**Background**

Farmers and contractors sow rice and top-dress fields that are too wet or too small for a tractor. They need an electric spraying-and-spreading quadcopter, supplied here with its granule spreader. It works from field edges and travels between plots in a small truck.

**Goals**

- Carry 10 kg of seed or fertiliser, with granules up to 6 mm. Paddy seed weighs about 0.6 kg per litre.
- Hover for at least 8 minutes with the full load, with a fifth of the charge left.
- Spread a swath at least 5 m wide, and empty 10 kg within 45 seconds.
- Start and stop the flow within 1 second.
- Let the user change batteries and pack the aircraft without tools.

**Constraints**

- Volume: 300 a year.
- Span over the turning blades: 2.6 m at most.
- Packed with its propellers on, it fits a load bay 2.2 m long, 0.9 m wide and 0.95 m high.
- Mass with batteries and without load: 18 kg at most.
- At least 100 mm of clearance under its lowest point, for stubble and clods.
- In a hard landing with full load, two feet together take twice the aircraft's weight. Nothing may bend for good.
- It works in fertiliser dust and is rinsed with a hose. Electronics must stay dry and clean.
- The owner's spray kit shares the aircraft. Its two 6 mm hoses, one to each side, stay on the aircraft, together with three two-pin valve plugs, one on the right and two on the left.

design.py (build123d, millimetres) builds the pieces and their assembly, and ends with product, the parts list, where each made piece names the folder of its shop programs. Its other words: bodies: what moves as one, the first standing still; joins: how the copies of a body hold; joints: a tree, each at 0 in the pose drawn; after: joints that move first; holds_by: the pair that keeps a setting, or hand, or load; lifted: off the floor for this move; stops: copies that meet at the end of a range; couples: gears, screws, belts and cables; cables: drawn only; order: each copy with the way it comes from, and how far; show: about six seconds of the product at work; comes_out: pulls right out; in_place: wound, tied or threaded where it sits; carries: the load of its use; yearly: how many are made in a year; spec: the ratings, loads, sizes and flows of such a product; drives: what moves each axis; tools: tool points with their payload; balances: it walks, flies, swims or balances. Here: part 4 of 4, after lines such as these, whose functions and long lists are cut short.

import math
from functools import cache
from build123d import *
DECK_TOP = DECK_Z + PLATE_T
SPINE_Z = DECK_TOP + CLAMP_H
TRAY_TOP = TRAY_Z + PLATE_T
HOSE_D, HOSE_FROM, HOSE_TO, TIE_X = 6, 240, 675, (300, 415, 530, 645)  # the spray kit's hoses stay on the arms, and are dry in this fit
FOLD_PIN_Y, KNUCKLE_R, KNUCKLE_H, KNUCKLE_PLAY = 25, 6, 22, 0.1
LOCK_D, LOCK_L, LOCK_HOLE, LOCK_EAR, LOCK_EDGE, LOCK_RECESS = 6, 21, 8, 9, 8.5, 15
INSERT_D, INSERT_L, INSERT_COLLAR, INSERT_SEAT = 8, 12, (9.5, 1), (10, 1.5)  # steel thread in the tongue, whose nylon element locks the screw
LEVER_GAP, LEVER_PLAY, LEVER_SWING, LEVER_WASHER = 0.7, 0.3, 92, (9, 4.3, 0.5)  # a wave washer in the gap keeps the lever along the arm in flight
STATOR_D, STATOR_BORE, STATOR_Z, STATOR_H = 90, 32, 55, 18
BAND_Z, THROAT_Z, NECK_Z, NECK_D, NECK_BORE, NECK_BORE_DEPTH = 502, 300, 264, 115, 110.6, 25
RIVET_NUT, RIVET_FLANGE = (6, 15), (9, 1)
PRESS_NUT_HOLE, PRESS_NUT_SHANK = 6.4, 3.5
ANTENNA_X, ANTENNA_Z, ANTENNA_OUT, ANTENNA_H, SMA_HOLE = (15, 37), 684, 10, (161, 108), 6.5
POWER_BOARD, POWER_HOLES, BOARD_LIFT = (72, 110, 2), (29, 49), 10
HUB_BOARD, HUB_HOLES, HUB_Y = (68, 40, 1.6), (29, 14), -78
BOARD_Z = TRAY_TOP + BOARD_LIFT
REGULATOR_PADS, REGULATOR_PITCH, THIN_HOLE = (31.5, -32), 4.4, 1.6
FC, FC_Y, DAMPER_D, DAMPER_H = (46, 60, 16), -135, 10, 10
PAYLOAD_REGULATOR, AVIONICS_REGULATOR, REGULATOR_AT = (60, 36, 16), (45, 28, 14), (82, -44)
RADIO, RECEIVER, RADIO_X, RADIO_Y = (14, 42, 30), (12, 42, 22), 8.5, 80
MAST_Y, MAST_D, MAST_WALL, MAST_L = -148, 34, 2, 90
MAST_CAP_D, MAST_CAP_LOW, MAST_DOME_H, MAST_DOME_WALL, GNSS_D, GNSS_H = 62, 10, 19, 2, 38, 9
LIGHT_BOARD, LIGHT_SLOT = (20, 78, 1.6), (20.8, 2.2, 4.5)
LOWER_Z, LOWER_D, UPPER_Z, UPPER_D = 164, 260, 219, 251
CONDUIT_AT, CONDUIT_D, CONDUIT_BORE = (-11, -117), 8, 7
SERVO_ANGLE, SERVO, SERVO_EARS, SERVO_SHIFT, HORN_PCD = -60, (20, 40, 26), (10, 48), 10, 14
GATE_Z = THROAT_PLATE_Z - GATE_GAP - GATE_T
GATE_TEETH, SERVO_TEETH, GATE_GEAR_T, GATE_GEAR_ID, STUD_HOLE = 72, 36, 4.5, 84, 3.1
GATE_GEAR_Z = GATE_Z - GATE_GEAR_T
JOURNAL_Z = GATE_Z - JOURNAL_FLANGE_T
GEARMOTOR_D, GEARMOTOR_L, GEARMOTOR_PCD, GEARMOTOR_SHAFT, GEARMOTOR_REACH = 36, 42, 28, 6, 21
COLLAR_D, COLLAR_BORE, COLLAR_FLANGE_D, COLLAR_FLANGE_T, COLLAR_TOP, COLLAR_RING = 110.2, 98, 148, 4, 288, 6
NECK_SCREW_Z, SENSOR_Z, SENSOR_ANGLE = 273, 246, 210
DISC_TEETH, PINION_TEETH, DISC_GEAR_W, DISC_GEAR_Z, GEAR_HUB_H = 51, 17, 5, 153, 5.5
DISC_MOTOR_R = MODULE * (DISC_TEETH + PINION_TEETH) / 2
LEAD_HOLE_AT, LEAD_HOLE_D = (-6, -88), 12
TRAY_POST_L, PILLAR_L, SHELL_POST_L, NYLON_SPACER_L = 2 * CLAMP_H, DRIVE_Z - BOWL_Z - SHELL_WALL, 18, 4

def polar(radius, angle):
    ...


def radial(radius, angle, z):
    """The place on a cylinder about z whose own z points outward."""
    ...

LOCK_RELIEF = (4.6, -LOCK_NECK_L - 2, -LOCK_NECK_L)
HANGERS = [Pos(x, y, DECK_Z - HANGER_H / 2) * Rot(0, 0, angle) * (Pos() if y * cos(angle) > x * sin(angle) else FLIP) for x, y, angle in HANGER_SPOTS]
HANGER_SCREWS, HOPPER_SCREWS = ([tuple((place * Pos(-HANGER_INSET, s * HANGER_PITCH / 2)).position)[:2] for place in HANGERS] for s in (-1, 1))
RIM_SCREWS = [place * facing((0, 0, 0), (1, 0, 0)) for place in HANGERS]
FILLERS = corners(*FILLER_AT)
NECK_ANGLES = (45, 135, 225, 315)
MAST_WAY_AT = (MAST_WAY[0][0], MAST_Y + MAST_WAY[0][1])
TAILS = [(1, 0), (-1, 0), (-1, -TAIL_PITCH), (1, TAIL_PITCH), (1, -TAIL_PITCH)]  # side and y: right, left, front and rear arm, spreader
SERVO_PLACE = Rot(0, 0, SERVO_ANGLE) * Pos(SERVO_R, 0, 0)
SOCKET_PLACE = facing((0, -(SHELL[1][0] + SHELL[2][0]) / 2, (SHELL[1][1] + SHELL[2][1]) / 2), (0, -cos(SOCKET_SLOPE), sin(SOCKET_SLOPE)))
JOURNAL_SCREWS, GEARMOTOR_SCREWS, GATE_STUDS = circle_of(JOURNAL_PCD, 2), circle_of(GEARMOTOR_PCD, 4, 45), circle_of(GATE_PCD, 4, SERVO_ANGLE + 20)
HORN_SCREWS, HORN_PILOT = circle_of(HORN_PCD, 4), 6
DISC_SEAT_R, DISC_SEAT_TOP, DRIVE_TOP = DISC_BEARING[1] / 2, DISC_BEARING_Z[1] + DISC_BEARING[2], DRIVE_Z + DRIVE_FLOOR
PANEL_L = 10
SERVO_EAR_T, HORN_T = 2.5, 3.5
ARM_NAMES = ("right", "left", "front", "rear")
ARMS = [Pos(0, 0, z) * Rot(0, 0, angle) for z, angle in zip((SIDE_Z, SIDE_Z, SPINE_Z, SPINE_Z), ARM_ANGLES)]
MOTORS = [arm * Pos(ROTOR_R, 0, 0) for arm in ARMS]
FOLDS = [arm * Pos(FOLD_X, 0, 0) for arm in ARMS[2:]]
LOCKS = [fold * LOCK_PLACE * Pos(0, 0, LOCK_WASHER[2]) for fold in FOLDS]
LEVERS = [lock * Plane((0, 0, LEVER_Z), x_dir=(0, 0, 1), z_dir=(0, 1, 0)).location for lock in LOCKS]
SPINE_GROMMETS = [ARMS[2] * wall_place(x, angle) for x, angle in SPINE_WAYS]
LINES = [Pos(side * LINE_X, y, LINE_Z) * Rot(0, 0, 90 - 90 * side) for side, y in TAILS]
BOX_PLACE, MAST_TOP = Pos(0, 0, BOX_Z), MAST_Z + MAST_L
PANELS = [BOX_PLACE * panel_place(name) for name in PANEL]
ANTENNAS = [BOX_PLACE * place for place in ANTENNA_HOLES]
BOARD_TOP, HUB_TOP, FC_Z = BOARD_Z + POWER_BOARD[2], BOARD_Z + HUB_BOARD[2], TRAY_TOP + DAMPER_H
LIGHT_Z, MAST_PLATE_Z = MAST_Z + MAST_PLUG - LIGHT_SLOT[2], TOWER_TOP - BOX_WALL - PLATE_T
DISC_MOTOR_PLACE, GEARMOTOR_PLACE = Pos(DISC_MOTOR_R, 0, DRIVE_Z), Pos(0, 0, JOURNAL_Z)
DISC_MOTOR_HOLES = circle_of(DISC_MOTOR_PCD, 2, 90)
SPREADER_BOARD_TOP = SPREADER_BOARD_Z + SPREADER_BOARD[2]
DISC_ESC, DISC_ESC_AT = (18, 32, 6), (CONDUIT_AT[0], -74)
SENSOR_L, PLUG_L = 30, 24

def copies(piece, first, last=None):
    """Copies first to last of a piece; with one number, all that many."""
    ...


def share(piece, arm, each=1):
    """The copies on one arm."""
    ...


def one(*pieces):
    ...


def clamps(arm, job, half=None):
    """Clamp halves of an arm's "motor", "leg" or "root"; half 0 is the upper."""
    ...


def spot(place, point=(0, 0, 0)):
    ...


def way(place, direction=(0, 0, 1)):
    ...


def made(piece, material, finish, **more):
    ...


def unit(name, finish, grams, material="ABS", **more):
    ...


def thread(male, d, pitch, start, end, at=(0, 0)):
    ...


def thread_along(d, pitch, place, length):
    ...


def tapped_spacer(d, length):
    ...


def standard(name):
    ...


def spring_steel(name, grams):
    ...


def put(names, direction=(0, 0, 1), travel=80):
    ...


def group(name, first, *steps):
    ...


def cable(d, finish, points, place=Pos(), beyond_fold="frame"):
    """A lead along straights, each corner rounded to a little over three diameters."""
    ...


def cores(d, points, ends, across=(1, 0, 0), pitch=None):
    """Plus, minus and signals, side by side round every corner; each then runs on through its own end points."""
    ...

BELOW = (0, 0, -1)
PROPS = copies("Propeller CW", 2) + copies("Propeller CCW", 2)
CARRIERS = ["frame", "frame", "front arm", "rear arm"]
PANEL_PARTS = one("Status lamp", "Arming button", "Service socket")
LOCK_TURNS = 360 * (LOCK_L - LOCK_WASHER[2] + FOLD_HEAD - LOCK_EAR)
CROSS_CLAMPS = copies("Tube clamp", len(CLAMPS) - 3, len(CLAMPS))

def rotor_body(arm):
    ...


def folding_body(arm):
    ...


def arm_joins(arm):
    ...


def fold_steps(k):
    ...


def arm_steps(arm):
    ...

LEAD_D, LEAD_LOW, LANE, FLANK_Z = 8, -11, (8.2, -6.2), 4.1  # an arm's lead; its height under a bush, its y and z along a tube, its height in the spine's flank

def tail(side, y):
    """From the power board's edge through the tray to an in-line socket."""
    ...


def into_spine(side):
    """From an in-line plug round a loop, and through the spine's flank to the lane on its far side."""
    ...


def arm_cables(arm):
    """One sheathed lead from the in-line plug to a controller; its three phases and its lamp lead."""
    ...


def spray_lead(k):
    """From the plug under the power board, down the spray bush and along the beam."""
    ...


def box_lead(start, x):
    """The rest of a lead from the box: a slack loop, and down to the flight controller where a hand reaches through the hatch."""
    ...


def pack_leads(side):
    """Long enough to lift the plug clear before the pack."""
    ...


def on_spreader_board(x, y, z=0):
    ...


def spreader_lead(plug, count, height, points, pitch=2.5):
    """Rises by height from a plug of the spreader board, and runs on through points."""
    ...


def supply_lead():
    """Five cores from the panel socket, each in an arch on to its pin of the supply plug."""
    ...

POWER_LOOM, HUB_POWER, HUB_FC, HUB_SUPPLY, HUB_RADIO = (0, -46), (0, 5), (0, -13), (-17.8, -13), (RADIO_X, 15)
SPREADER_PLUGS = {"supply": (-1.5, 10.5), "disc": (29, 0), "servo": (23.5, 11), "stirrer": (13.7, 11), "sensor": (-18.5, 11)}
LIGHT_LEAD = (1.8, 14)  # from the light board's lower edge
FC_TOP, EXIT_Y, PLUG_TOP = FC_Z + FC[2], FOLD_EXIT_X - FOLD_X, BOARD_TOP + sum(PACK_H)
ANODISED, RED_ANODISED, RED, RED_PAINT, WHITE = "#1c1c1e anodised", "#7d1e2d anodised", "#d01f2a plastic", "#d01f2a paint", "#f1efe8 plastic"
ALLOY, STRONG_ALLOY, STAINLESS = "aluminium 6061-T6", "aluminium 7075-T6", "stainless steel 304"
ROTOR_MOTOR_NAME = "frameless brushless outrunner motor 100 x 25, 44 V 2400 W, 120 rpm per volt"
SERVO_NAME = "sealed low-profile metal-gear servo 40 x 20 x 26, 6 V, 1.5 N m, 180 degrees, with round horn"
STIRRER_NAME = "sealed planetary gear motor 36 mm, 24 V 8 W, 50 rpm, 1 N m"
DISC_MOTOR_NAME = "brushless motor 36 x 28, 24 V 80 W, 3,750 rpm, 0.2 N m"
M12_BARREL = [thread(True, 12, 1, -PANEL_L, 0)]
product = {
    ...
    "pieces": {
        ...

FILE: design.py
        **made("Fold pin", "stainless steel 420", "stainless steel"), **made("Lock screw", "stainless steel 420", "stainless steel", threads=[thread(True, LOCK_D, 1, -LOCK_L, LOCK_RELIEF[1])]),
        **made("Lock lever", ALLOY, ANODISED),
        **made("Side leg bracket", STRONG_ALLOY, ANODISED), **made("Fold leg bracket", STRONG_ALLOY, ANODISED), **made("Side leg", STRONG_ALLOY, ANODISED), **made("Fold leg", STRONG_ALLOY, ANODISED),
        **made("Side foot", "rubber EPDM", "black rubber"), **made("Fold foot", "rubber EPDM", "black rubber"), **made("Lamp holder", "ABS", "black plastic"),
        **made("Motor mount", ALLOY, ANODISED), **made("Motor base", ALLOY, RED_ANODISED), **made("Rotor cap", ALLOY, RED_ANODISED), **made("Rotor spacer", ALLOY, "aluminium"),
        **made("Rotor shim", "stainless steel 303", "stainless steel"), **made("Rotor shaft", "stainless steel 420", "stainless steel"), **made("Prop plate", ALLOY, RED_ANODISED),
        **made("Propeller CW", "PA6-GF30", "#2a2724 plastic"), **made("Propeller CCW", "PA6-GF30", "#2a2724 plastic"),
        **made("Hanger", ALLOY, ANODISED), **made("Hopper", "PP", "#e9e3d3 plastic"), **made("Rim", "aluminium 5052-H32", ANODISED),
        **made("Filler lid", "rubber EPDM", "black rubber"), **made("Box gasket", "foam", "dark grey foam"), **made("Spine seal", "foam", "dark grey foam"), **made("Strap stay", "PC", "black plastic"),
        **made("Box", "ASA", RED), **made("Hatch", "ASA", RED), **made("Mast plate", "phenolic laminate", "#202124 plastic"), **made("Battery pad", "foam", "dark grey foam"),
        **made("Pack stop", "foam", "dark grey foam"),
        **made("Mast foot", "PA12", RED_PAINT), **made("Mast tube", "PC", "#7dffbe clear plastic"), **made("Mast head", "PA12", RED_PAINT), **made("Mast dome", "PA12", RED_PAINT),
        **made("Power board", "FR4", "green plastic"), **made("Hub board", "FR4", "green plastic"), **made("Spreader board", "FR4", "green plastic"), **made("Light board", "FR4", "white plastic"),
        **made("Neck collar", "PP", WHITE, threads=[thread_along(8, 1, radial(COLLAR_BORE / 2, SENSOR_ANGLE, SENSOR_Z), (NECK_D - COLLAR_BORE) / 2)]),
        **made("Spreader shell", "ASA", RED), **made("Spreader bowl", "ASA", RED),
        **made("Upper plate", "ASA", WHITE), **made("Lower plate", "ASA", WHITE), **made("Post", ALLOY, "white paint"), **made("Conduit", "acetal (POM)", WHITE),
        **made("Throat plate", STAINLESS, "stainless steel"), **made("Gate", STAINLESS, "stainless steel"), **made("Gate journal", ALLOY, "#4a4a44 anodised"), **made("Gate seal", "felt", "grey felt"),
        **made("Gate gear", "acetal (POM)", "black plastic"), **made("Servo pinion", "PA6", "black plastic"), **made("Throat spacer", ALLOY, ANODISED), **made("Chute seal", "rubber EPDM", "black rubber"),
        **made("Stirrer cone", ALLOY, ANODISED), **made("Stirrer rod", STAINLESS, "stainless steel"),
        **made("Drive housing", ALLOY, ANODISED), **made("Disc spacer", ALLOY, "aluminium"), **made("Disc shaft", "stainless steel 303", "stainless steel"),
        **made("Disc gear", "acetal (POM)", WHITE), **made("Motor pinion", "brass C360", "brass"), **made("Disc", "PA6-GF30", "dark grey plastic"),
        "Stator": unit(ROTOR_MOTOR_NAME, "copper", 330, "electrical steel M270-35A"),
        "Magnet ring": unit(ROTOR_MOTOR_NAME, "#33282a paint", 175, "mild steel S235"),
        "Motor controller": unit("potted motor controller, 12 cells, 80 A, with moulded-in lead, phase socket and lamp output", ANODISED, 75, ALLOY),
        "Phase plug": unit("sealed keyed angle plug, 3 pins, 60 A", "black plastic", 5, "PA6"), "Prop sleeve": unit("knurled compression limiter 6 x 4.3 x 6", "aluminium", 0.2, ALLOY),
        "Arm socket": unit("sealed keyed in-line socket, 2 + 1 pins, 60 A", "yellow plastic", 5, "PA6"), "Arm plug": unit("sealed keyed in-line plug, 2 + 1 pins, 60 A", "yellow plastic", 5, "PA6"),
        "Payload socket": unit("sealed keyed in-line socket, 2 + 3 pins, 15 A", "black plastic", 4, "PA6"), "Payload plug": unit("sealed keyed in-line plug, 2 + 3 pins, 15 A", "black plastic", 4, "PA6"),
        "Rotor bearing outer": {"bought": "BEARING 6901"}, "Rotor bearing inner": {"bought": "BEARING 6901"},
        "Disc bearing outer": {"bought": "BEARING 608"}, "Disc bearing inner": {"bought": "BEARING 608"},
        "Base circlip": spring_steel("circlip DIN 472 24 x 1.2", 1.4), "Shaft circlip": spring_steel("circlip DIN 471 12 x 1", 0.6),
        "Housing circlip": spring_steel("circlip DIN 472 22 x 1", 1.1), "Disc circlip": spring_steel("circlip DIN 471 8 x 0.8", 0.3),
        "Wave washer": spring_steel("wave washer 12.2 x 15.8, free height 1.5", 0.2), "Pin clip": standard("DIN6799 5"),
        "Lip seal": unit("rotary shaft lip seal 10 x 19 x 4", "black rubber", 2, "rubber NBR"),
        "Green lamp": unit("sealed LED lamp 26 mm, green, 12 V 1 W", "#8affc8 plastic", 6, "PC"), "Red lamp": unit("sealed LED lamp 26 mm, red, 12 V 1 W", "#5a1218 plastic", 6, "PC"),
        "White lamp": unit("sealed LED lamp 26 mm, white, 12 V 1 W", "white plastic", 6, "PC"),
        "Spray hose": unit("PU hose 6 x 4", "#9aa0a8 plastic", 8, "TPU"), "Hose tie": unit("cable tie 4 x 150", "black plastic", 0.6, "PA6", flexible=True),
        "Spray plug": unit("sealed two-pin plug with cap, for the spray kit's valves", "black rubber", 5),
        "Battery": unit("lithium polymer battery, 6 cells, 22.2 V 16 Ah, with protection, thermistor and lifting loop", "#2b3a55 plastic", 1950),
        "Battery strap": unit("hook-and-loop strap 16 x 200", "black fabric", 3.5, "fabric", flexible=True),
        "Battery socket": unit("two-pole battery socket for boards, 8 mm pins, 120 A, 300 A for 10 s", "black plastic", 12, "PA6"),
        "Battery plug": unit("keyed anti-spark battery plug, 8 mm pins, 120 A, 300 A for 10 s", "black plastic", 16, "PA6"),
        "Payload regulator": unit("potted step-down regulator, 60 V to 24 V 10 A", ANODISED, 65, ALLOY), "Avionics regulator": unit("potted step-down regulator, 60 V to 5 V 5 A", ANODISED, 35, ALLOY),
        "Flight controller": unit("flight controller with inertial sensors and barometer, 5 V 3 W", ANODISED, 80, ALLOY), "Damper": unit("self-adhesive silicone damper 10 x 10", "blue rubber", 1, "silicone"),
        "Telemetry radio": unit("telemetry radio, 5 V 1 W", "black plastic", 25), "Receiver": unit("radio control receiver, 5 V 0.3 W", "black plastic", 15),
        "Satellite receiver": unit("GNSS receiver with compass, 5 V 0.3 W", "black plastic", 20),
        "Long antenna": unit("whip antenna 161 mm on an elbow SMA bulkhead", "black plastic", 14, threads=[thread(True, 6.35, 0.706, -8, 0)]),
        "Short antenna": unit("whip antenna 108 mm on an elbow SMA bulkhead", "black plastic", 10, threads=[thread(True, 6.35, 0.706, -8, 0)]),
        "Antenna nut": unit("SMA nut 1/4-36", "brass", 0.5, "brass C360", threads=[thread(False, 6.35, 0.706, 0, 2)]),
        "Status lamp": unit("panel lamp M12, amber, 5 V 0.1 W", "#fff2c4 plastic", 5, "PC", threads=M12_BARREL),
        "Arming button": unit("sealed push button M12, 5 V 0.1 A", "red plastic", 6, threads=M12_BARREL),
        "Service socket": unit("panel socket M12, 4 pins", "chrome", 8, "brass C360", threads=M12_BARREL),
        "Spreader socket": unit("sealed panel socket M12, 5 pins, 12 A", "black plastic", 7, "PA6", threads=[*M12_BARREL, thread(True, 10, 1, 2, 9)]),
        "Spreader plug": unit("sealed keyed cable plug, 5 pins, 12 A, with screw ring", "black plastic", 9, "PA6", threads=[thread(False, 10, 1, 2, 9)]),
        "Panel nut": unit("panel nut M12 x 1", "chrome", 1.2, "brass C360", threads=[thread(False, 12, 1, 0, 2.5)]),
        "Empty sensor": unit("capacitive level sensor M8 x 1, PNP, 24 V 0.2 W", "black plastic", 8, threads=[thread(True, 8, 1, 0, SENSOR_L - 4)]),
        "Sensor nut": unit("thin lock nut M8 x 1", "chrome", 1.2, "brass C360", threads=[thread(False, 8, 1, 0, 3)]),
        "Servo case": unit(SERVO_NAME, "black plastic", 46),
        "Servo output": unit(SERVO_NAME, "aluminium", 6, ALLOY, threads=[thread(False, 3, 0.5, GATE_GEAR_Z, GATE_GEAR_Z - HORN_T, at) for at in HORN_SCREWS]),
        "Stirrer motor case": unit(STIRRER_NAME, "black paint", 140, "mild steel S235", threads=[thread(False, 3, 0.5, 0, -6, at) for at in GEARMOTOR_SCREWS]),
        "Stirrer motor shaft": unit(STIRRER_NAME, "stainless steel", 8, STAINLESS),
        "Disc motor case": unit(DISC_MOTOR_NAME, ANODISED, 90, ALLOY, threads=[thread(False, 3, 0.5, 0, -6, at) for at in DISC_MOTOR_HOLES]),
        "Disc motor shaft": unit(DISC_MOTOR_NAME, "stainless steel", 3, STAINLESS),
        "Disc controller": unit("potted brushless motor controller, 24 V 20 A", "black plastic", 9),
        "Tray post": tapped_spacer(4, TRAY_POST_L), "Bowl post": tapped_spacer(4, PILLAR_L), "Shell post": tapped_spacer(4, SHELL_POST_L), "Board post": tapped_spacer(3, BOARD_LIFT),
        "Hatch seal": unit("self-adhesive closed-cell foam tape 4 x 3", "dark grey foam", 1.5, "foam"), "Hem seal": unit("self-adhesive closed-cell foam tape 3 x 2", "dark grey foam", 0.7, "foam"),

        "Hopper nut": unit("closed-end knurled rivet nut M4, for plastics", "stainless steel", 2, STAINLESS, threads=[thread(False, 4, 0.7, RIVET_FLANGE[1], 1 - RIVET_NUT[1])]),
        "Spine grommet": unit("rubber grommet 10 x 13", "black rubber", 0.4, "rubber EPDM"), "Lead grommet": unit("rubber membrane grommet 8 x 12", "black rubber", 0.5, "rubber EPDM"),
        **{piece: unit("nylon spacer 6 x 3.2 x 4", "white plastic", 0.1, "PA6") for piece in ("Board spacer", "Servo spacer")},
        "Drive spacer": unit("spacer sleeve 8 x 4.3 x 13", "aluminium", 1.3, ALLOY), "Drop grommet": unit("rubber grommet 4 x 8", "black rubber", 0.2, "rubber EPDM"),
        "Exit grommet": unit("rubber grommet 8 x 12", "black rubber", 0.6, "rubber EPDM"), "Phase grommet": unit("rubber grommet 16 x 20", "black rubber", 1, "rubber EPDM"),
        "Disc washer": unit("large washer ISO 7093 M4", "stainless steel", 0.8, STAINLESS), "Lock ring": {"bought": "ORING 5.5x1.5"}, "Neck ring": {"bought": "ORING 110x3"},
        "Lock insert": unit("collared stainless thread insert M6 in M8 x 1, 12 long, with a nylon locking element", "stainless steel", 2, STAINLESS,  # set with thread locker
                            threads=[thread(False, LOCK_D, 1, INSERT_COLLAR[1], INSERT_COLLAR[1] - INSERT_L), thread(True, INSERT_D, 1, 0, INSERT_COLLAR[1] - INSERT_L)]),
        "Thrust washer": unit("stainless shim washer DIN 988 8 x 14 x 1", "stainless steel", 0.8, STAINLESS), "Lever wave washer": standard("DIN137 M4"),
        "Lever pin": unit("stainless coiled spring pin ISO 8750 4 x 16", "stainless steel", 1, STAINLESS),
        "Neck insert": unit("knurled stainless heat-set insert M4 x 6", "stainless steel", 0.4, STAINLESS, threads=[thread(False, 4, 0.7, 0, -6)]),
        "Box nut": unit("knurled stainless press-in nut M4, shank 3.5, for laminate and plastics", "stainless steel", 1.7, STAINLESS, threads=[thread(False, 4, 0.7, 3, -PRESS_NUT_SHANK)]),
        "Hatch screw": unit("captive knurled thumb screw M4 x 8, with a sealing face and a locking patch", "stainless steel", 6, STAINLESS, threads=[thread(True, 4, 0.7, 0, -8)]),
        # Those of these screws that go into tapped metal take thread locker
        **{piece: standard(name) for name, pieces in {
            "ISO4762 M4x12": ["Bowl screw"], "ISO4762 M4x20": ["Motor screw"], "ISO4762 M4x50": ["Fold bolt", "Bracket bolt"], "ISO4762 M4x55": ["Deck bolt", "Mount bolt"], "ISO4762 M4x60": ["Tray bolt"],
            "ISO4762 M4x100": ["Cross bolt"], "ISO7380 M3x6": ["Board screw", "Journal screw", "Disc motor screw", "Board post screw"], "ISO7380 M3x8": ["Horn screw"], "ISO7380 M3x10": ["Controller screw"],
            "ISO7380 M3x16": ["Spreader board screw", "Servo screw"], "ISO7380 M4x8": ["Box screw", "Shell screw", "Disc screw", "Neck screw"],
            "ISO7380 M4x12": ["Hanger screw", "Rim screw", "Tray post screw", "Tray screw", "Upper post screw"], "ISO7380 M4x16": ["Leg bolt"], "ISO7380 M4x20": ["Prop screw"], "ISO7380 M4x25": ["Throat screw", "Hopper screw"],
            "ISO10642 M3x8": ["Stirrer motor screw"], "ISO10642 M4x12": ["Lower post screw"], "ISO10642 M4x30": ["Drive screw"], "ISO2338 5x14": ["Dowel"], "ISO2338 2.5x14": ["Rod pin"],
            "ISO4026 M3x5": ["Pinion set screw"], "ISO4026 M3x6": ["Gear set screw"], "ISO4026 M4x8": ["Cone set screw"], "TAPPING 2.9x13": ["Mast screw"], "STUD M3x12": ["Gate stud"],
            "ISO10511 M3": ["Servo nut", "Spreader board nut", "Gate nut", "Controller nut"], "ISO10511 M4": ["Root nut", "Fold nut", "Leg nut", "Mount nut"], "ISO7089 M4": ["Root washer", "Bowl washer"],
        }.items() for piece in pieces},
    },
    "bodies": {
        "frame": ["Deck-1"],
        **{CARRIERS[arm]: folding_body(arm) for arm in (2, 3)},
        **{f"{name} rotor": rotor_body(arm) for arm, name in enumerate(ARM_NAMES)},
        **{f"{name} lock": [f"{piece}-{k + 1}" for piece in ("Lock screw", "Lock ring", "Thrust washer", "Lever pin", "Lever wave washer")] for k, name in enumerate(ARM_NAMES[2:])},
        "front lever": ["Lock lever-1"], "rear lever": ["Lock lever-2"],
        "gate": one("Gate", "Gate gear") + copies("Gate stud", 4) + copies("Gate nut", 4),
        "servo": one("Servo output", "Servo pinion") + copies("Horn screw", 4),
        "stirrer": one("Stirrer motor shaft", "Stirrer cone", "Stirrer rod", "Cone set screw", "Rod pin"),
        "disc": one("Disc", "Disc shaft", "Disc gear", "Gear set screw", "Disc circlip", "Disc washer", "Disc screw") + copies("Disc bearing inner", 2),
        "disc motor": one("Disc motor shaft", "Motor pinion", "Pinion set screw"),
    },
    # The split clamps hold their tubes by their own bolts, and need no join
    "joins": [
        *[join for arm in range(4) for join in arm_joins(arm)],
        *[[root, "Spine-1", "glue"] for root in copies("Fold root", 2)], *[[f"Fold tongue-{k}", f"Arm tube-{k}", "glue"] for k in (1, 2)],
        *[[f"Pin clip-{k}", f"Fold pin-{k}", "snap"] for k in (1, 2)], *[[seal, "Side beam-1", "press"] for seal in copies("Drop grommet", 3)],
        *[[seal, "Spine-1", "press"] for seal in copies("Spine seal", 2) + copies("Spine grommet", 3)], ["Dowel-5", "Tray-1", "press"], ["Payload plug-1", "Payload socket-1", "press"],
        *[[nut, "Hopper-1", "crimp"] for nut in copies("Hopper nut", len(HANGERS))],
        ["Box gasket-1", "Deck-1", "glue"], ["Hatch seal-1", "Box-1", "glue"], ["Hem seal-1", "Upper plate-1", "glue"], ["Chute seal-1", "Upper plate-1", "glue"], ["Gate seal-1", "Throat plate-1", "glue"],
        ["Lead grommet-1", "Upper plate-1", "press"], ["Neck ring-1", "Neck collar-1", "snap"], ["Rod pin-1", "Stirrer cone-1", "press"],
        ["Exit grommet-1", "Fold root-1", "press"], *[[f"Lock ring-{k}", f"Lock screw-{k}", "snap"] for k in (1, 2)], *[[f"Lever pin-{k}", f"Lock screw-{k}", "press"] for k in (1, 2)],
        *[[tie, other, "tie"] for arm in (0, 1) for tie in share("Hose tie", arm, len(TIE_X)) for other in ("Side beam-1", f"Spray hose-{arm + 1}")],
        *[[nut, "Deck-1", "press"] for nut in copies("Box nut", 4)], *[[nut, "Box-1", "press"] for nut in copies("Box nut", 5, 6)], *[[stud, "Gate-1", "press"] for stud in copies("Gate stud", 4)],
        *[[insert, "Neck collar-1", "press"] for insert in copies("Neck insert", 4)],
        *[[name, "Tray-1", "glue"] for name in copies("Battery pad", 2) + copies("Pack stop", 4) + copies("Strap stay", 4) + copies("Damper", 4) + one("Telemetry radio", "Receiver")],
        *[["Flight controller-1", damper, "glue"] for damper in copies("Damper", 4)], *[[name, "Deck-1", "glue"] for name in one("Payload regulator", "Avionics regulator")],
        ["Disc controller-1", "Lower plate-1", "glue"],
        *[[f"Battery strap-{k}", f"Strap stay-{k}", "tie"] for k in range(1, 5)],
        *[[lid, "Hopper-1", "snap"] for lid in copies("Filler lid", len(FILLERS))],
        *[[f"Battery socket-{k}", "Power board-1", "solder"] for k in (1, 2)],
        *[[f"Battery plug-{k}", f"Battery socket-{k}", "press"] for k in (1, 2)],
        ["Light board-1", "Mast foot-1", "glue"], ["Mast tube-1", "Mast foot-1", "glue"], ["Mast head-1", "Mast tube-1", "glue"], ["Mast dome-1", "Mast head-1", "glue"], ["Satellite receiver-1", "Mast head-1", "glue"],
        ["Lip seal-1", "Lower plate-1", "press"], ["Housing circlip-1", "Drive housing-1", "snap"], ["Disc circlip-1", "Disc shaft-1", "snap"],
        *[[ring, "Drive housing-1", "press"] for ring in copies("Disc bearing outer", 2)], *[[ring, "Disc shaft-1", "press"] for ring in copies("Disc bearing inner", 2)],
    ],
    "joints": [
        *[joint for k, name in enumerate(ARM_NAMES[2:]) for joint in (
            {"name": f"{name} lock", "type": "screw", "on": f"{name} arm", "moves": f"{name} lock", "at": spot(LOCKS[k]), "axis": way(LOCKS[k]), "pitch": 1,
             "range": [0, LOCK_TURNS], "comes_out": True},
            {"name": f"{name} lever", "type": "hinge", "on": f"{name} lock", "moves": f"{name} lever", "at": spot(LEVERS[k]), "axis": way(LEVERS[k]), "range": [-LEVER_SWING, LEVER_SWING],
             "holds_by": [f"Lever wave washer-{k + 1}", f"Lock lever-{k + 1}"]},
            {"name": f"{name} fold", "type": "hinge", "on": "frame", "moves": f"{name} arm", "at": spot(FOLDS[k], (0, FOLD_PIN_Y, 0)), "axis": [0, 0, 1], "range": [0, 90],
             "after": {f"{name} lock": LOCK_TURNS}, "holds_by": [f"Lock screw-{k + 1}", f"Lock insert-{k + 1}"], "lifted": True})],
        *[{"name": f"{name} rotor", "type": "hinge", "on": CARRIERS[arm], "moves": f"{name} rotor", "at": spot(MOTORS[arm], (0, 0, STATOR_Z)), "axis": [0, 0, 1]} for arm, name in enumerate(ARM_NAMES)],
        {"name": "gate", "type": "hinge", "on": "frame", "moves": "gate", "at": [0, 0, GATE_Z], "axis": [0, 0, 1], "range": [0, 90]},
        {"name": "servo", "type": "hinge", "on": "frame", "moves": "servo", "at": spot(SERVO_PLACE, (0, 0, GATE_GEAR_Z)), "axis": [0, 0, 1]},
        {"name": "stirrer", "type": "hinge", "on": "frame", "moves": "stirrer", "at": [0, 0, JOURNAL_Z], "axis": [0, 0, 1]},
        {"name": "disc", "type": "hinge", "on": "frame", "moves": "disc", "at": [0, 0, DISC_SEAT_TOP], "axis": [0, 0, 1]},
        {"name": "disc motor", "type": "hinge", "on": "frame", "moves": "disc motor", "at": spot(DISC_MOTOR_PLACE), "axis": [0, 0, 1]},
    ],
    "stops": [{"joint": f"{name} fold", "at": at, "between": [f"Fold tongue-{k + 1}", f"Fold root-{k + 1}"]} for k, name in enumerate(ARM_NAMES[2:]) for at in (0, 90)]
    + [{"joint": f"{name} lever", "at": at, "between": [f"Lock lever-{k + 1}", f"Lock screw-{k + 1}"]} for k, name in enumerate(ARM_NAMES[2:]) for at in (-LEVER_SWING, LEVER_SWING)],
    "couples": [
        {"follows": "servo", "drive": "gate", "ratio": -GATE_TEETH / SERVO_TEETH, "between": ["Servo pinion-1", "Gate gear-1"]},
        {"follows": "disc motor", "drive": "disc", "ratio": -DISC_TEETH / PINION_TEETH, "between": ["Motor pinion-1", "Disc gear-1"]},
    ],
    "drives": [
        *[{"joint": f"{name} rotor", "by": [f"Stator-{arm + 1}", f"Magnet ring-{arm + 1}"], "rated": 2.2, "peak": 4.5, "speed": 28200} for arm, name in enumerate(ARM_NAMES)],
        {"joint": "gate", "by": one("Servo case", "Servo output"), "rated": 1.5, "peak": 2.7, "speed": 150},
        {"joint": "stirrer", "by": one("Stirrer motor case", "Stirrer motor shaft"), "rated": 1, "peak": 2, "speed": 300},
        {"joint": "disc", "by": one("Disc motor case", "Disc motor shaft"), "rated": 0.55, "peak": 0.9, "speed": 7500},
    ],
    "tools": [{"on": "Hopper-1", "at": [0, 0, 430], "payload_kg": 10}],
    "carries": [{"on": ["Hopper-1"], "newtons": 100}],
    "balances": True,
    # Supply rails
    #   44.4 V: two packs in series through the anti-spark plugs (the isolator) to the power board, with 250 A of fuses in the link between them; 8 AWG
    #     80 A in loaded hover; 240 A at full thrust, which the flight controller allows for 10 s
    #   24 V, 10 A: payload regulator, with a 58 V blade fuse at its input; 10 A fuse for the spreader (8 A peak), 2 A fuse for the spray plugs. None of it passes the hub board
    #   5 V, 5 A: avionics regulator, with a 58 V blade fuse at its input; flight controller, radios, mast and panel, through three contacts a pole of the latching loom
    #   6 V, 3 A: converter on the spreader board; gate servo. The disc has a 7 A fuse of its own, so the gate still shuts after a jam
    # Loads
    #   Rotors: an 80 A controller under each motor, on a sheathed 12 AWG pair with a signal core and an in-line plug; three phases to the stator, a lead to the arm's lamp
    #   Spreader: five cores from the power board to the spreader board, which drives the servo, the stirrer and the disc's controller, and divides the empty sensor's output to 3.1 V
    #   Stop: the arming button and the handset's stop command make the flight controller cut all four controllers and shut the gate
    # The contacts of the in-line plugs are pushed into their housings after the leads are drawn through the tubes. The box's leads are plugged through the hatch
    # Looms and sheathed cables of several cores are drawn as one lead each, and without their small plugs
    "cables": [
        *[tail(side, y) for side, y in TAILS], *[lead for arm in range(4) for lead in arm_cables(arm)], *pack_leads(1), *pack_leads(-1),
        *[cable(5, "black rubber", [(s * REGULATOR_PADS[0], REGULATOR_PADS[1], BOARD_Z), (s * REGULATOR_PADS[0], REGULATOR_PADS[1], DECK_TOP + 7), (s * (REGULATOR_AT[0] - size[0] / 2), REGULATOR_PADS[1] - 4, DECK_TOP + 7)])
          for s, size in ((1, PAYLOAD_REGULATOR), (-1, AVIONICS_REGULATOR))],  # regulators
        *[spray_lead(k) for k in range(3)],
        cable(4, "white plastic", [(*POWER_LOOM, BOARD_TOP), (*POWER_LOOM, 664), (HUB_POWER[0], HUB_Y + HUB_POWER[1], 664), (HUB_POWER[0], HUB_Y + HUB_POWER[1], HUB_TOP)]),
        *[cable(4, "white plastic", [(x, HUB_Y + y, HUB_TOP), (x, HUB_Y + y, 668), (x, FC_Y + 16, 668), (x, FC_Y + 16, FC_TOP)]) for x, y in (HUB_FC, HUB_SUPPLY)],  # flight controller: signals; 5 V and ground
        *[core for s, count in ((1, 4), (-1, 3)) for core in cores(1, [(s * RADIO_X, HUB_Y + HUB_RADIO[1], BOARD_Z), (s * RADIO_X, HUB_Y + HUB_RADIO[1], TRAY_TOP + 3),
                                                                       (s * RADIO_X, RADIO_Y - RADIO[1] / 2, TRAY_TOP + 3)], [()] * count, pitch=1.25)],  # radios
        cable(2, "black plastic", [spot(ANTENNAS[0], (0, 0, -8)), (ANTENNA_X[0], 70, ANTENNA_Z - 1), (RADIO_X, RADIO_Y - 10, 668), (RADIO_X, RADIO_Y - 10, TRAY_TOP + RADIO[2])]),  # antennas
        cable(2, "black plastic", [spot(ANTENNAS[1], (0, 0, -8)), spot(ANTENNAS[1], (0, 0, -16)), (20, 84, 675), (-RADIO_X, 84, 675), (-RADIO_X, 84, TRAY_TOP + RECEIVER[2])]),
        cable(3, "black plastic", box_lead([(-1.6, MAST_WAY_AT[1], MAST_TOP + MAST_CAP_LOW / 2), (-1.6, MAST_WAY_AT[1], 700), (-5, MAST_WAY_AT[1], FC_TOP + 12)], -5)),  # satellite receiver
        *cores(1.2, box_lead([(LIGHT_LEAD[0], MAST_Y - LIGHT_BOARD[2] / 2, LIGHT_Z + LIGHT_LEAD[1]), (LIGHT_LEAD[0], MAST_WAY_AT[1], LIGHT_Z + LIGHT_LEAD[1]), (LIGHT_LEAD[0], MAST_WAY_AT[1], 700),
                              (5, MAST_WAY_AT[1], FC_TOP + 12)], 5), [()] * 2),  # mast light
        *[core for place, x in zip(PANELS, (-12, 11, 18))
          for core in cores(1.5, box_lead([spot(place, (0, 0, -PANEL_L)), spot(place, (0, 0, -PANEL_L - 8)), (x, FC_Y - FC[1] / 2 - 7, FC_TOP + 12)], x), [()] * 2)],  # status lamp, arming button, service socket
        cable(LEAD_D, "black rubber", [*[spot(ARMS[2], point) for point in into_spine(1)], (0, -230, SPINE_Z + 12), (0, EXIT_Y, SPINE_Z + 12), (0, EXIT_Y, 550),
                                       (0, -258, 400), (0, -216, 305), spot(SOCKET_PLACE, (0, 0, PLUG_L + 25)), spot(SOCKET_PLACE, (0, 0, PLUG_L))]),  # outside cable
        *supply_lead(),
        cable(3, "black plastic", [on_spreader_board(*SPREADER_PLUGS["disc"]), on_spreader_board(SPREADER_PLUGS["disc"][0] + 7, 0, 6), (CONDUIT_AT[0], CONDUIT_AT[1] - 1, 233), (CONDUIT_AT[0], CONDUIT_AT[1] - 1, LOWER_Z - 4),
                                   (DISC_ESC_AT[0], DISC_ESC_AT[1] - DISC_ESC[1] / 2, LOWER_Z - 4)]),
        cable(3, "black plastic", [(DISC_ESC_AT[0], DISC_ESC_AT[1] + 8, LOWER_Z - DISC_ESC[2]), (DISC_ESC_AT[0], DISC_ESC_AT[1] + 8, 140), (46, -46, 140), (46, -26, 140),
                                   (DISC_MOTOR_R + 7, -16.5, 140)]),  # disc motor
        *spreader_lead("servo", 3, 17, [*[(LEAD_HOLE_AT[0], LEAD_HOLE_AT[1] - 1.3, z) for z in (SPREADER_BOARD_TOP + 17, 204)], *[spot(SERVO_PLACE, (0, y, 204)) for y in (-22, SERVO_SHIFT - SERVO[1] / 2)]]),
        *spreader_lead("stirrer", 2, 23, [*[(LEAD_HOLE_AT[0], LEAD_HOLE_AT[1] + 1.3, z) for z in (SPREADER_BOARD_TOP + 23, 210)], (*polar(GEARMOTOR_D / 2, -95), 210)]),
        *spreader_lead("sensor", 3, SENSOR_Z - SPREADER_BOARD_TOP, [(*polar(COLLAR_BORE / 2 + SENSOR_L + out, SENSOR_ANGLE), SENSOR_Z) for out in (12, 0)], 2),
    ],
    "order": [
        {"put": ["Deck-1"]}, put(copies("Box nut", 4), BELOW), put(copies("Hanger", len(HANGERS)), BELOW), put(copies("Hanger screw", len(HANGER_SCREWS))),
        put("Box gasket-1"), put(copies("Tray post", 4)), put(copies("Tray post screw", 4), BELOW),
        put(clamps(0, "root", 0) + clamps(1, "root", 0), BELOW), put(copies("Lead bush", 5, 7), BELOW), put("Side beam-1", BELOW),
        put(clamps(0, "root", 1)[1:] + clamps(1, "root", 1)[1:], BELOW), put(copies("Root washer", 4)), put(copies("Deck bolt", 4)), put(copies("Root nut", 4), BELOW),
        put(one("Payload regulator", "Avionics regulator")),
        group("spine", "Spine-1", *[put(f"Spine grommet-{k + 1}", way(place, BELOW), 20) for k, place in enumerate(SPINE_GROMMETS)], put("Spine seal-1", (0, -1, 0), 150), put("Spine seal-2", (0, 1, 0), 220)),
        put(clamps(2, "root", 1) + clamps(3, "root", 1) + CROSS_CLAMPS[1::2]), put("@spine"), put(clamps(2, "root", 0) + clamps(3, "root", 0) + CROSS_CLAMPS[::2]),
        put(copies("Cross bolt", 4), travel=120), put(clamps(0, "root", 1)[:1] + clamps(1, "root", 1)[:1], BELOW), put(copies("Root nut", 5, 8), BELOW),
        group("tray", "Tray-1", put("Dowel-5"), put(copies("Strap stay", 4), BELOW, 90), put(copies("Board post", 8)), put(copies("Board post screw", 8), BELOW)), put("@tray"), put(copies("Tray screw", 4)),
        put(copies("Root washer", 5, 10)), put(copies("Tray bolt", 6) + copies("Deck bolt", 5, 6)), put(copies("Root washer", 11, 18), BELOW), put(copies("Root nut", 9, 16), BELOW),
        group("power board", "Power board-1", put(copies("Battery socket", 2))), put("@power board"), put("Hub board-1"), put(copies("Board screw", 8)),
        put(copies("Damper", 4)), put(one("Flight controller", "Telemetry radio", "Receiver")), put(copies("Battery pad", 2) + copies("Pack stop", 4)),
        group("hopper", "Hopper-1", put(copies("Hopper nut", len(HANGERS)), travel=30)), put("@hopper", BELOW, 120), put(copies("Hopper screw", len(HANGERS))),
        put("Rim-1", (0, -1, 0), 200), put("Rim-2", (0, 1, 0), 200), *[put(f"Rim screw-{k + 1}", way(place), 30) for k, place in enumerate(RIM_SCREWS)],
        *fold_steps(0), *fold_steps(1), *[step for arm in range(4) for step in arm_steps(arm)],
        *[put(name, way(place, (1, 0, 0))) for place, pair in zip(LINES, [*zip(copies("Arm socket", 4), copies("Arm plug", 4)), one("Payload socket", "Payload plug")]) for name in pair],
        put(copies("Spray hose", 2)), {"put": copies("Hose tie", 2 * len(TIE_X)), "in_place": "tied"},
        put(copies("Drop grommet", 3) + one("Exit grommet"), BELOW, 20), put(copies("Spray plug", 3), BELOW),
        # The upper bearing goes onto the bare shaft; the lower one's inner ring is backed through the housing's open end
        group("spindle", "Disc shaft-1", put(["Disc bearing outer-2", "Disc bearing inner-2"], BELOW)),
        group("disc drive", "Drive housing-1", put(one("Disc bearing outer", "Disc bearing inner")), put("Disc spacer-1"), put("@spindle"), put("Housing circlip-1"),
              put("Disc circlip-1", BELOW), put("Disc gear-1"), put("Gear set screw-1", (1, 0, 0), 50),
              put(one("Disc motor case", "Disc motor shaft"), BELOW), put(copies("Disc motor screw", 2)), put("Motor pinion-1"), put("Pinion set screw-1", (1, 0, 0), 30),
              put(copies("Drive spacer", 4))),
        group("spreader floor", "Lower plate-1", put("Lip seal-1"), put("@disc drive", BELOW), put(copies("Drive screw", 4)), put(copies("Bowl post", 4), BELOW), put("Disc controller-1", BELOW),
              put("Disc-1"), put("Disc washer-1"), put("Disc screw-1")),
        group("gate", "Gate-1", put(copies("Gate stud", 4)), put("Gate gear-1", BELOW), put(copies("Gate nut", 4), BELOW)),
        group("throat plate", "Throat plate-1", put("Gate seal-1", BELOW)),
        group("throat", "Gate journal-1", put(one("Stirrer motor case", "Stirrer motor shaft"), BELOW), put(copies("Stirrer motor screw", 4)), put("@gate"), put("@throat plate"),
              put(copies("Journal screw", 2)), put("Stirrer cone-1"), put("Cone set screw-1", (0, 1, 0), 30), put("Stirrer rod-1", (1, 0, 0)), put("Rod pin-1", (0, 1, 0), 30)),
        group("collar", "Neck collar-1", put("Neck ring-1"), *[put(f"Neck insert-{k + 1}", (*polar(1, angle), 0), 20) for k, angle in enumerate(NECK_ANGLES)],
              *[put(name, (*polar(1, SENSOR_ANGLE), 0), 50) for name in one("Empty sensor", "Sensor nut")]),
        group("shell", "Spreader shell-1", put("Spreader socket-1", way(SOCKET_PLACE), 30), put("Panel nut-4", way(SOCKET_PLACE, BELOW), 30)),
        group("spreader", "Upper plate-1", put(one("Chute seal", "Lead grommet", "Hem seal"), BELOW),
              put(copies("Servo screw", 4)), put(copies("Servo spacer", 4), BELOW), put(one("Servo case", "Servo output"), BELOW), put(copies("Servo nut", 4), BELOW),
              put("Servo pinion-1"), put(copies("Horn screw", 4)),
              put(copies("Board spacer", 4)), put("Spreader board-1"), put(copies("Spreader board screw", 4)), put(copies("Spreader board nut", 4), BELOW),
              put(copies("Throat spacer", 4)), put("@throat"), put("@collar", travel=120), put(copies("Throat screw", 4), BELOW), put(copies("Shell post", 4)),
              put(copies("Post", 6), BELOW), put(copies("Upper post screw", 6)), put("Conduit-1", BELOW), put("@spreader floor", BELOW), put(copies("Lower post screw", 6), BELOW),
              put("Spreader bowl-1", BELOW), put(copies("Bowl washer", 4), BELOW), put(copies("Bowl screw", 4), BELOW), put("@shell", travel=120), put(copies("Shell screw", 4))),
        put("@spreader", BELOW), *[put(f"Neck screw-{k + 1}", (*polar(1, angle), 0), 30) for k, angle in enumerate(NECK_ANGLES)], put("Spreader plug-1", way(SOCKET_PLACE), 30),
        group("box", "Box-1", put(copies("Box nut", 5, 6), BELOW, 20), *[step for k, name in enumerate(PANEL_PARTS) for step in (put(name, way(PANELS[k]), 30), put(f"Panel nut-{k + 1}", way(PANELS[k], BELOW), 20))],
              put(one("Long antenna", "Short antenna"), way(ANTENNAS[0]), 30), put(copies("Antenna nut", 2), way(ANTENNAS[0], BELOW), 20), put("Hatch seal-1"),
              put("Mast foot-1"), put("Mast plate-1", BELOW, 170), put(copies("Mast screw", 4), BELOW), put("Light board-1"),
              put("Mast tube-1", travel=120), put("Mast head-1"), put("Satellite receiver-1"), put("Mast dome-1")),
        put("@box", travel=160), put(copies("Box screw", 4)),
        put(copies("Battery", 2), travel=120), {"put": copies("Battery strap", 4), "in_place": "tied"}, put(copies("Battery plug", 2)),
        put("Hatch-1"), put(copies("Hatch screw", 2)), put(copies("Filler lid", 4)),
        *[group(f"propeller {arm + 1}", PROPS[arm], put(share("Prop sleeve", arm, 4), travel=20)) for arm in range(4)], *[put(f"@propeller {arm + 1}") for arm in range(4)],
        put(copies("Prop plate", 4)), put(copies("Prop screw", 16)),
    ],
    "show": [
        {"move": {"gate": 90}, "seconds": 0.8},
        {"light": True, "seconds": 0.3},
        {"move": {"right rotor": -720, "left rotor": -720, "front rotor": 720, "rear rotor": 720, "disc": 360}, "seconds": 1.2},
        {"move": {"right rotor": -1800, "left rotor": -1800, "front rotor": 1800, "rear rotor": 1800, "disc": 1080, "stirrer": 180, "gate": 0}, "seconds": 1.2, "steady": True},
        {"move": {"right rotor": -3600, "left rotor": -3600, "front rotor": 3600, "rear rotor": 3600, "disc": 2520, "stirrer": 720}, "seconds": 2, "steady": True},
        {"move": {"right rotor": -4320, "left rotor": -4320, "front rotor": 4320, "rear rotor": 4320, "disc": 2880, "gate": 90}, "seconds": 1},
    ],
    "spec": {"grams": 15000, "volts": 44.4, "watts": 3400},  # the mass is an estimate, with batteries and without load; the power is that of loaded hover
}
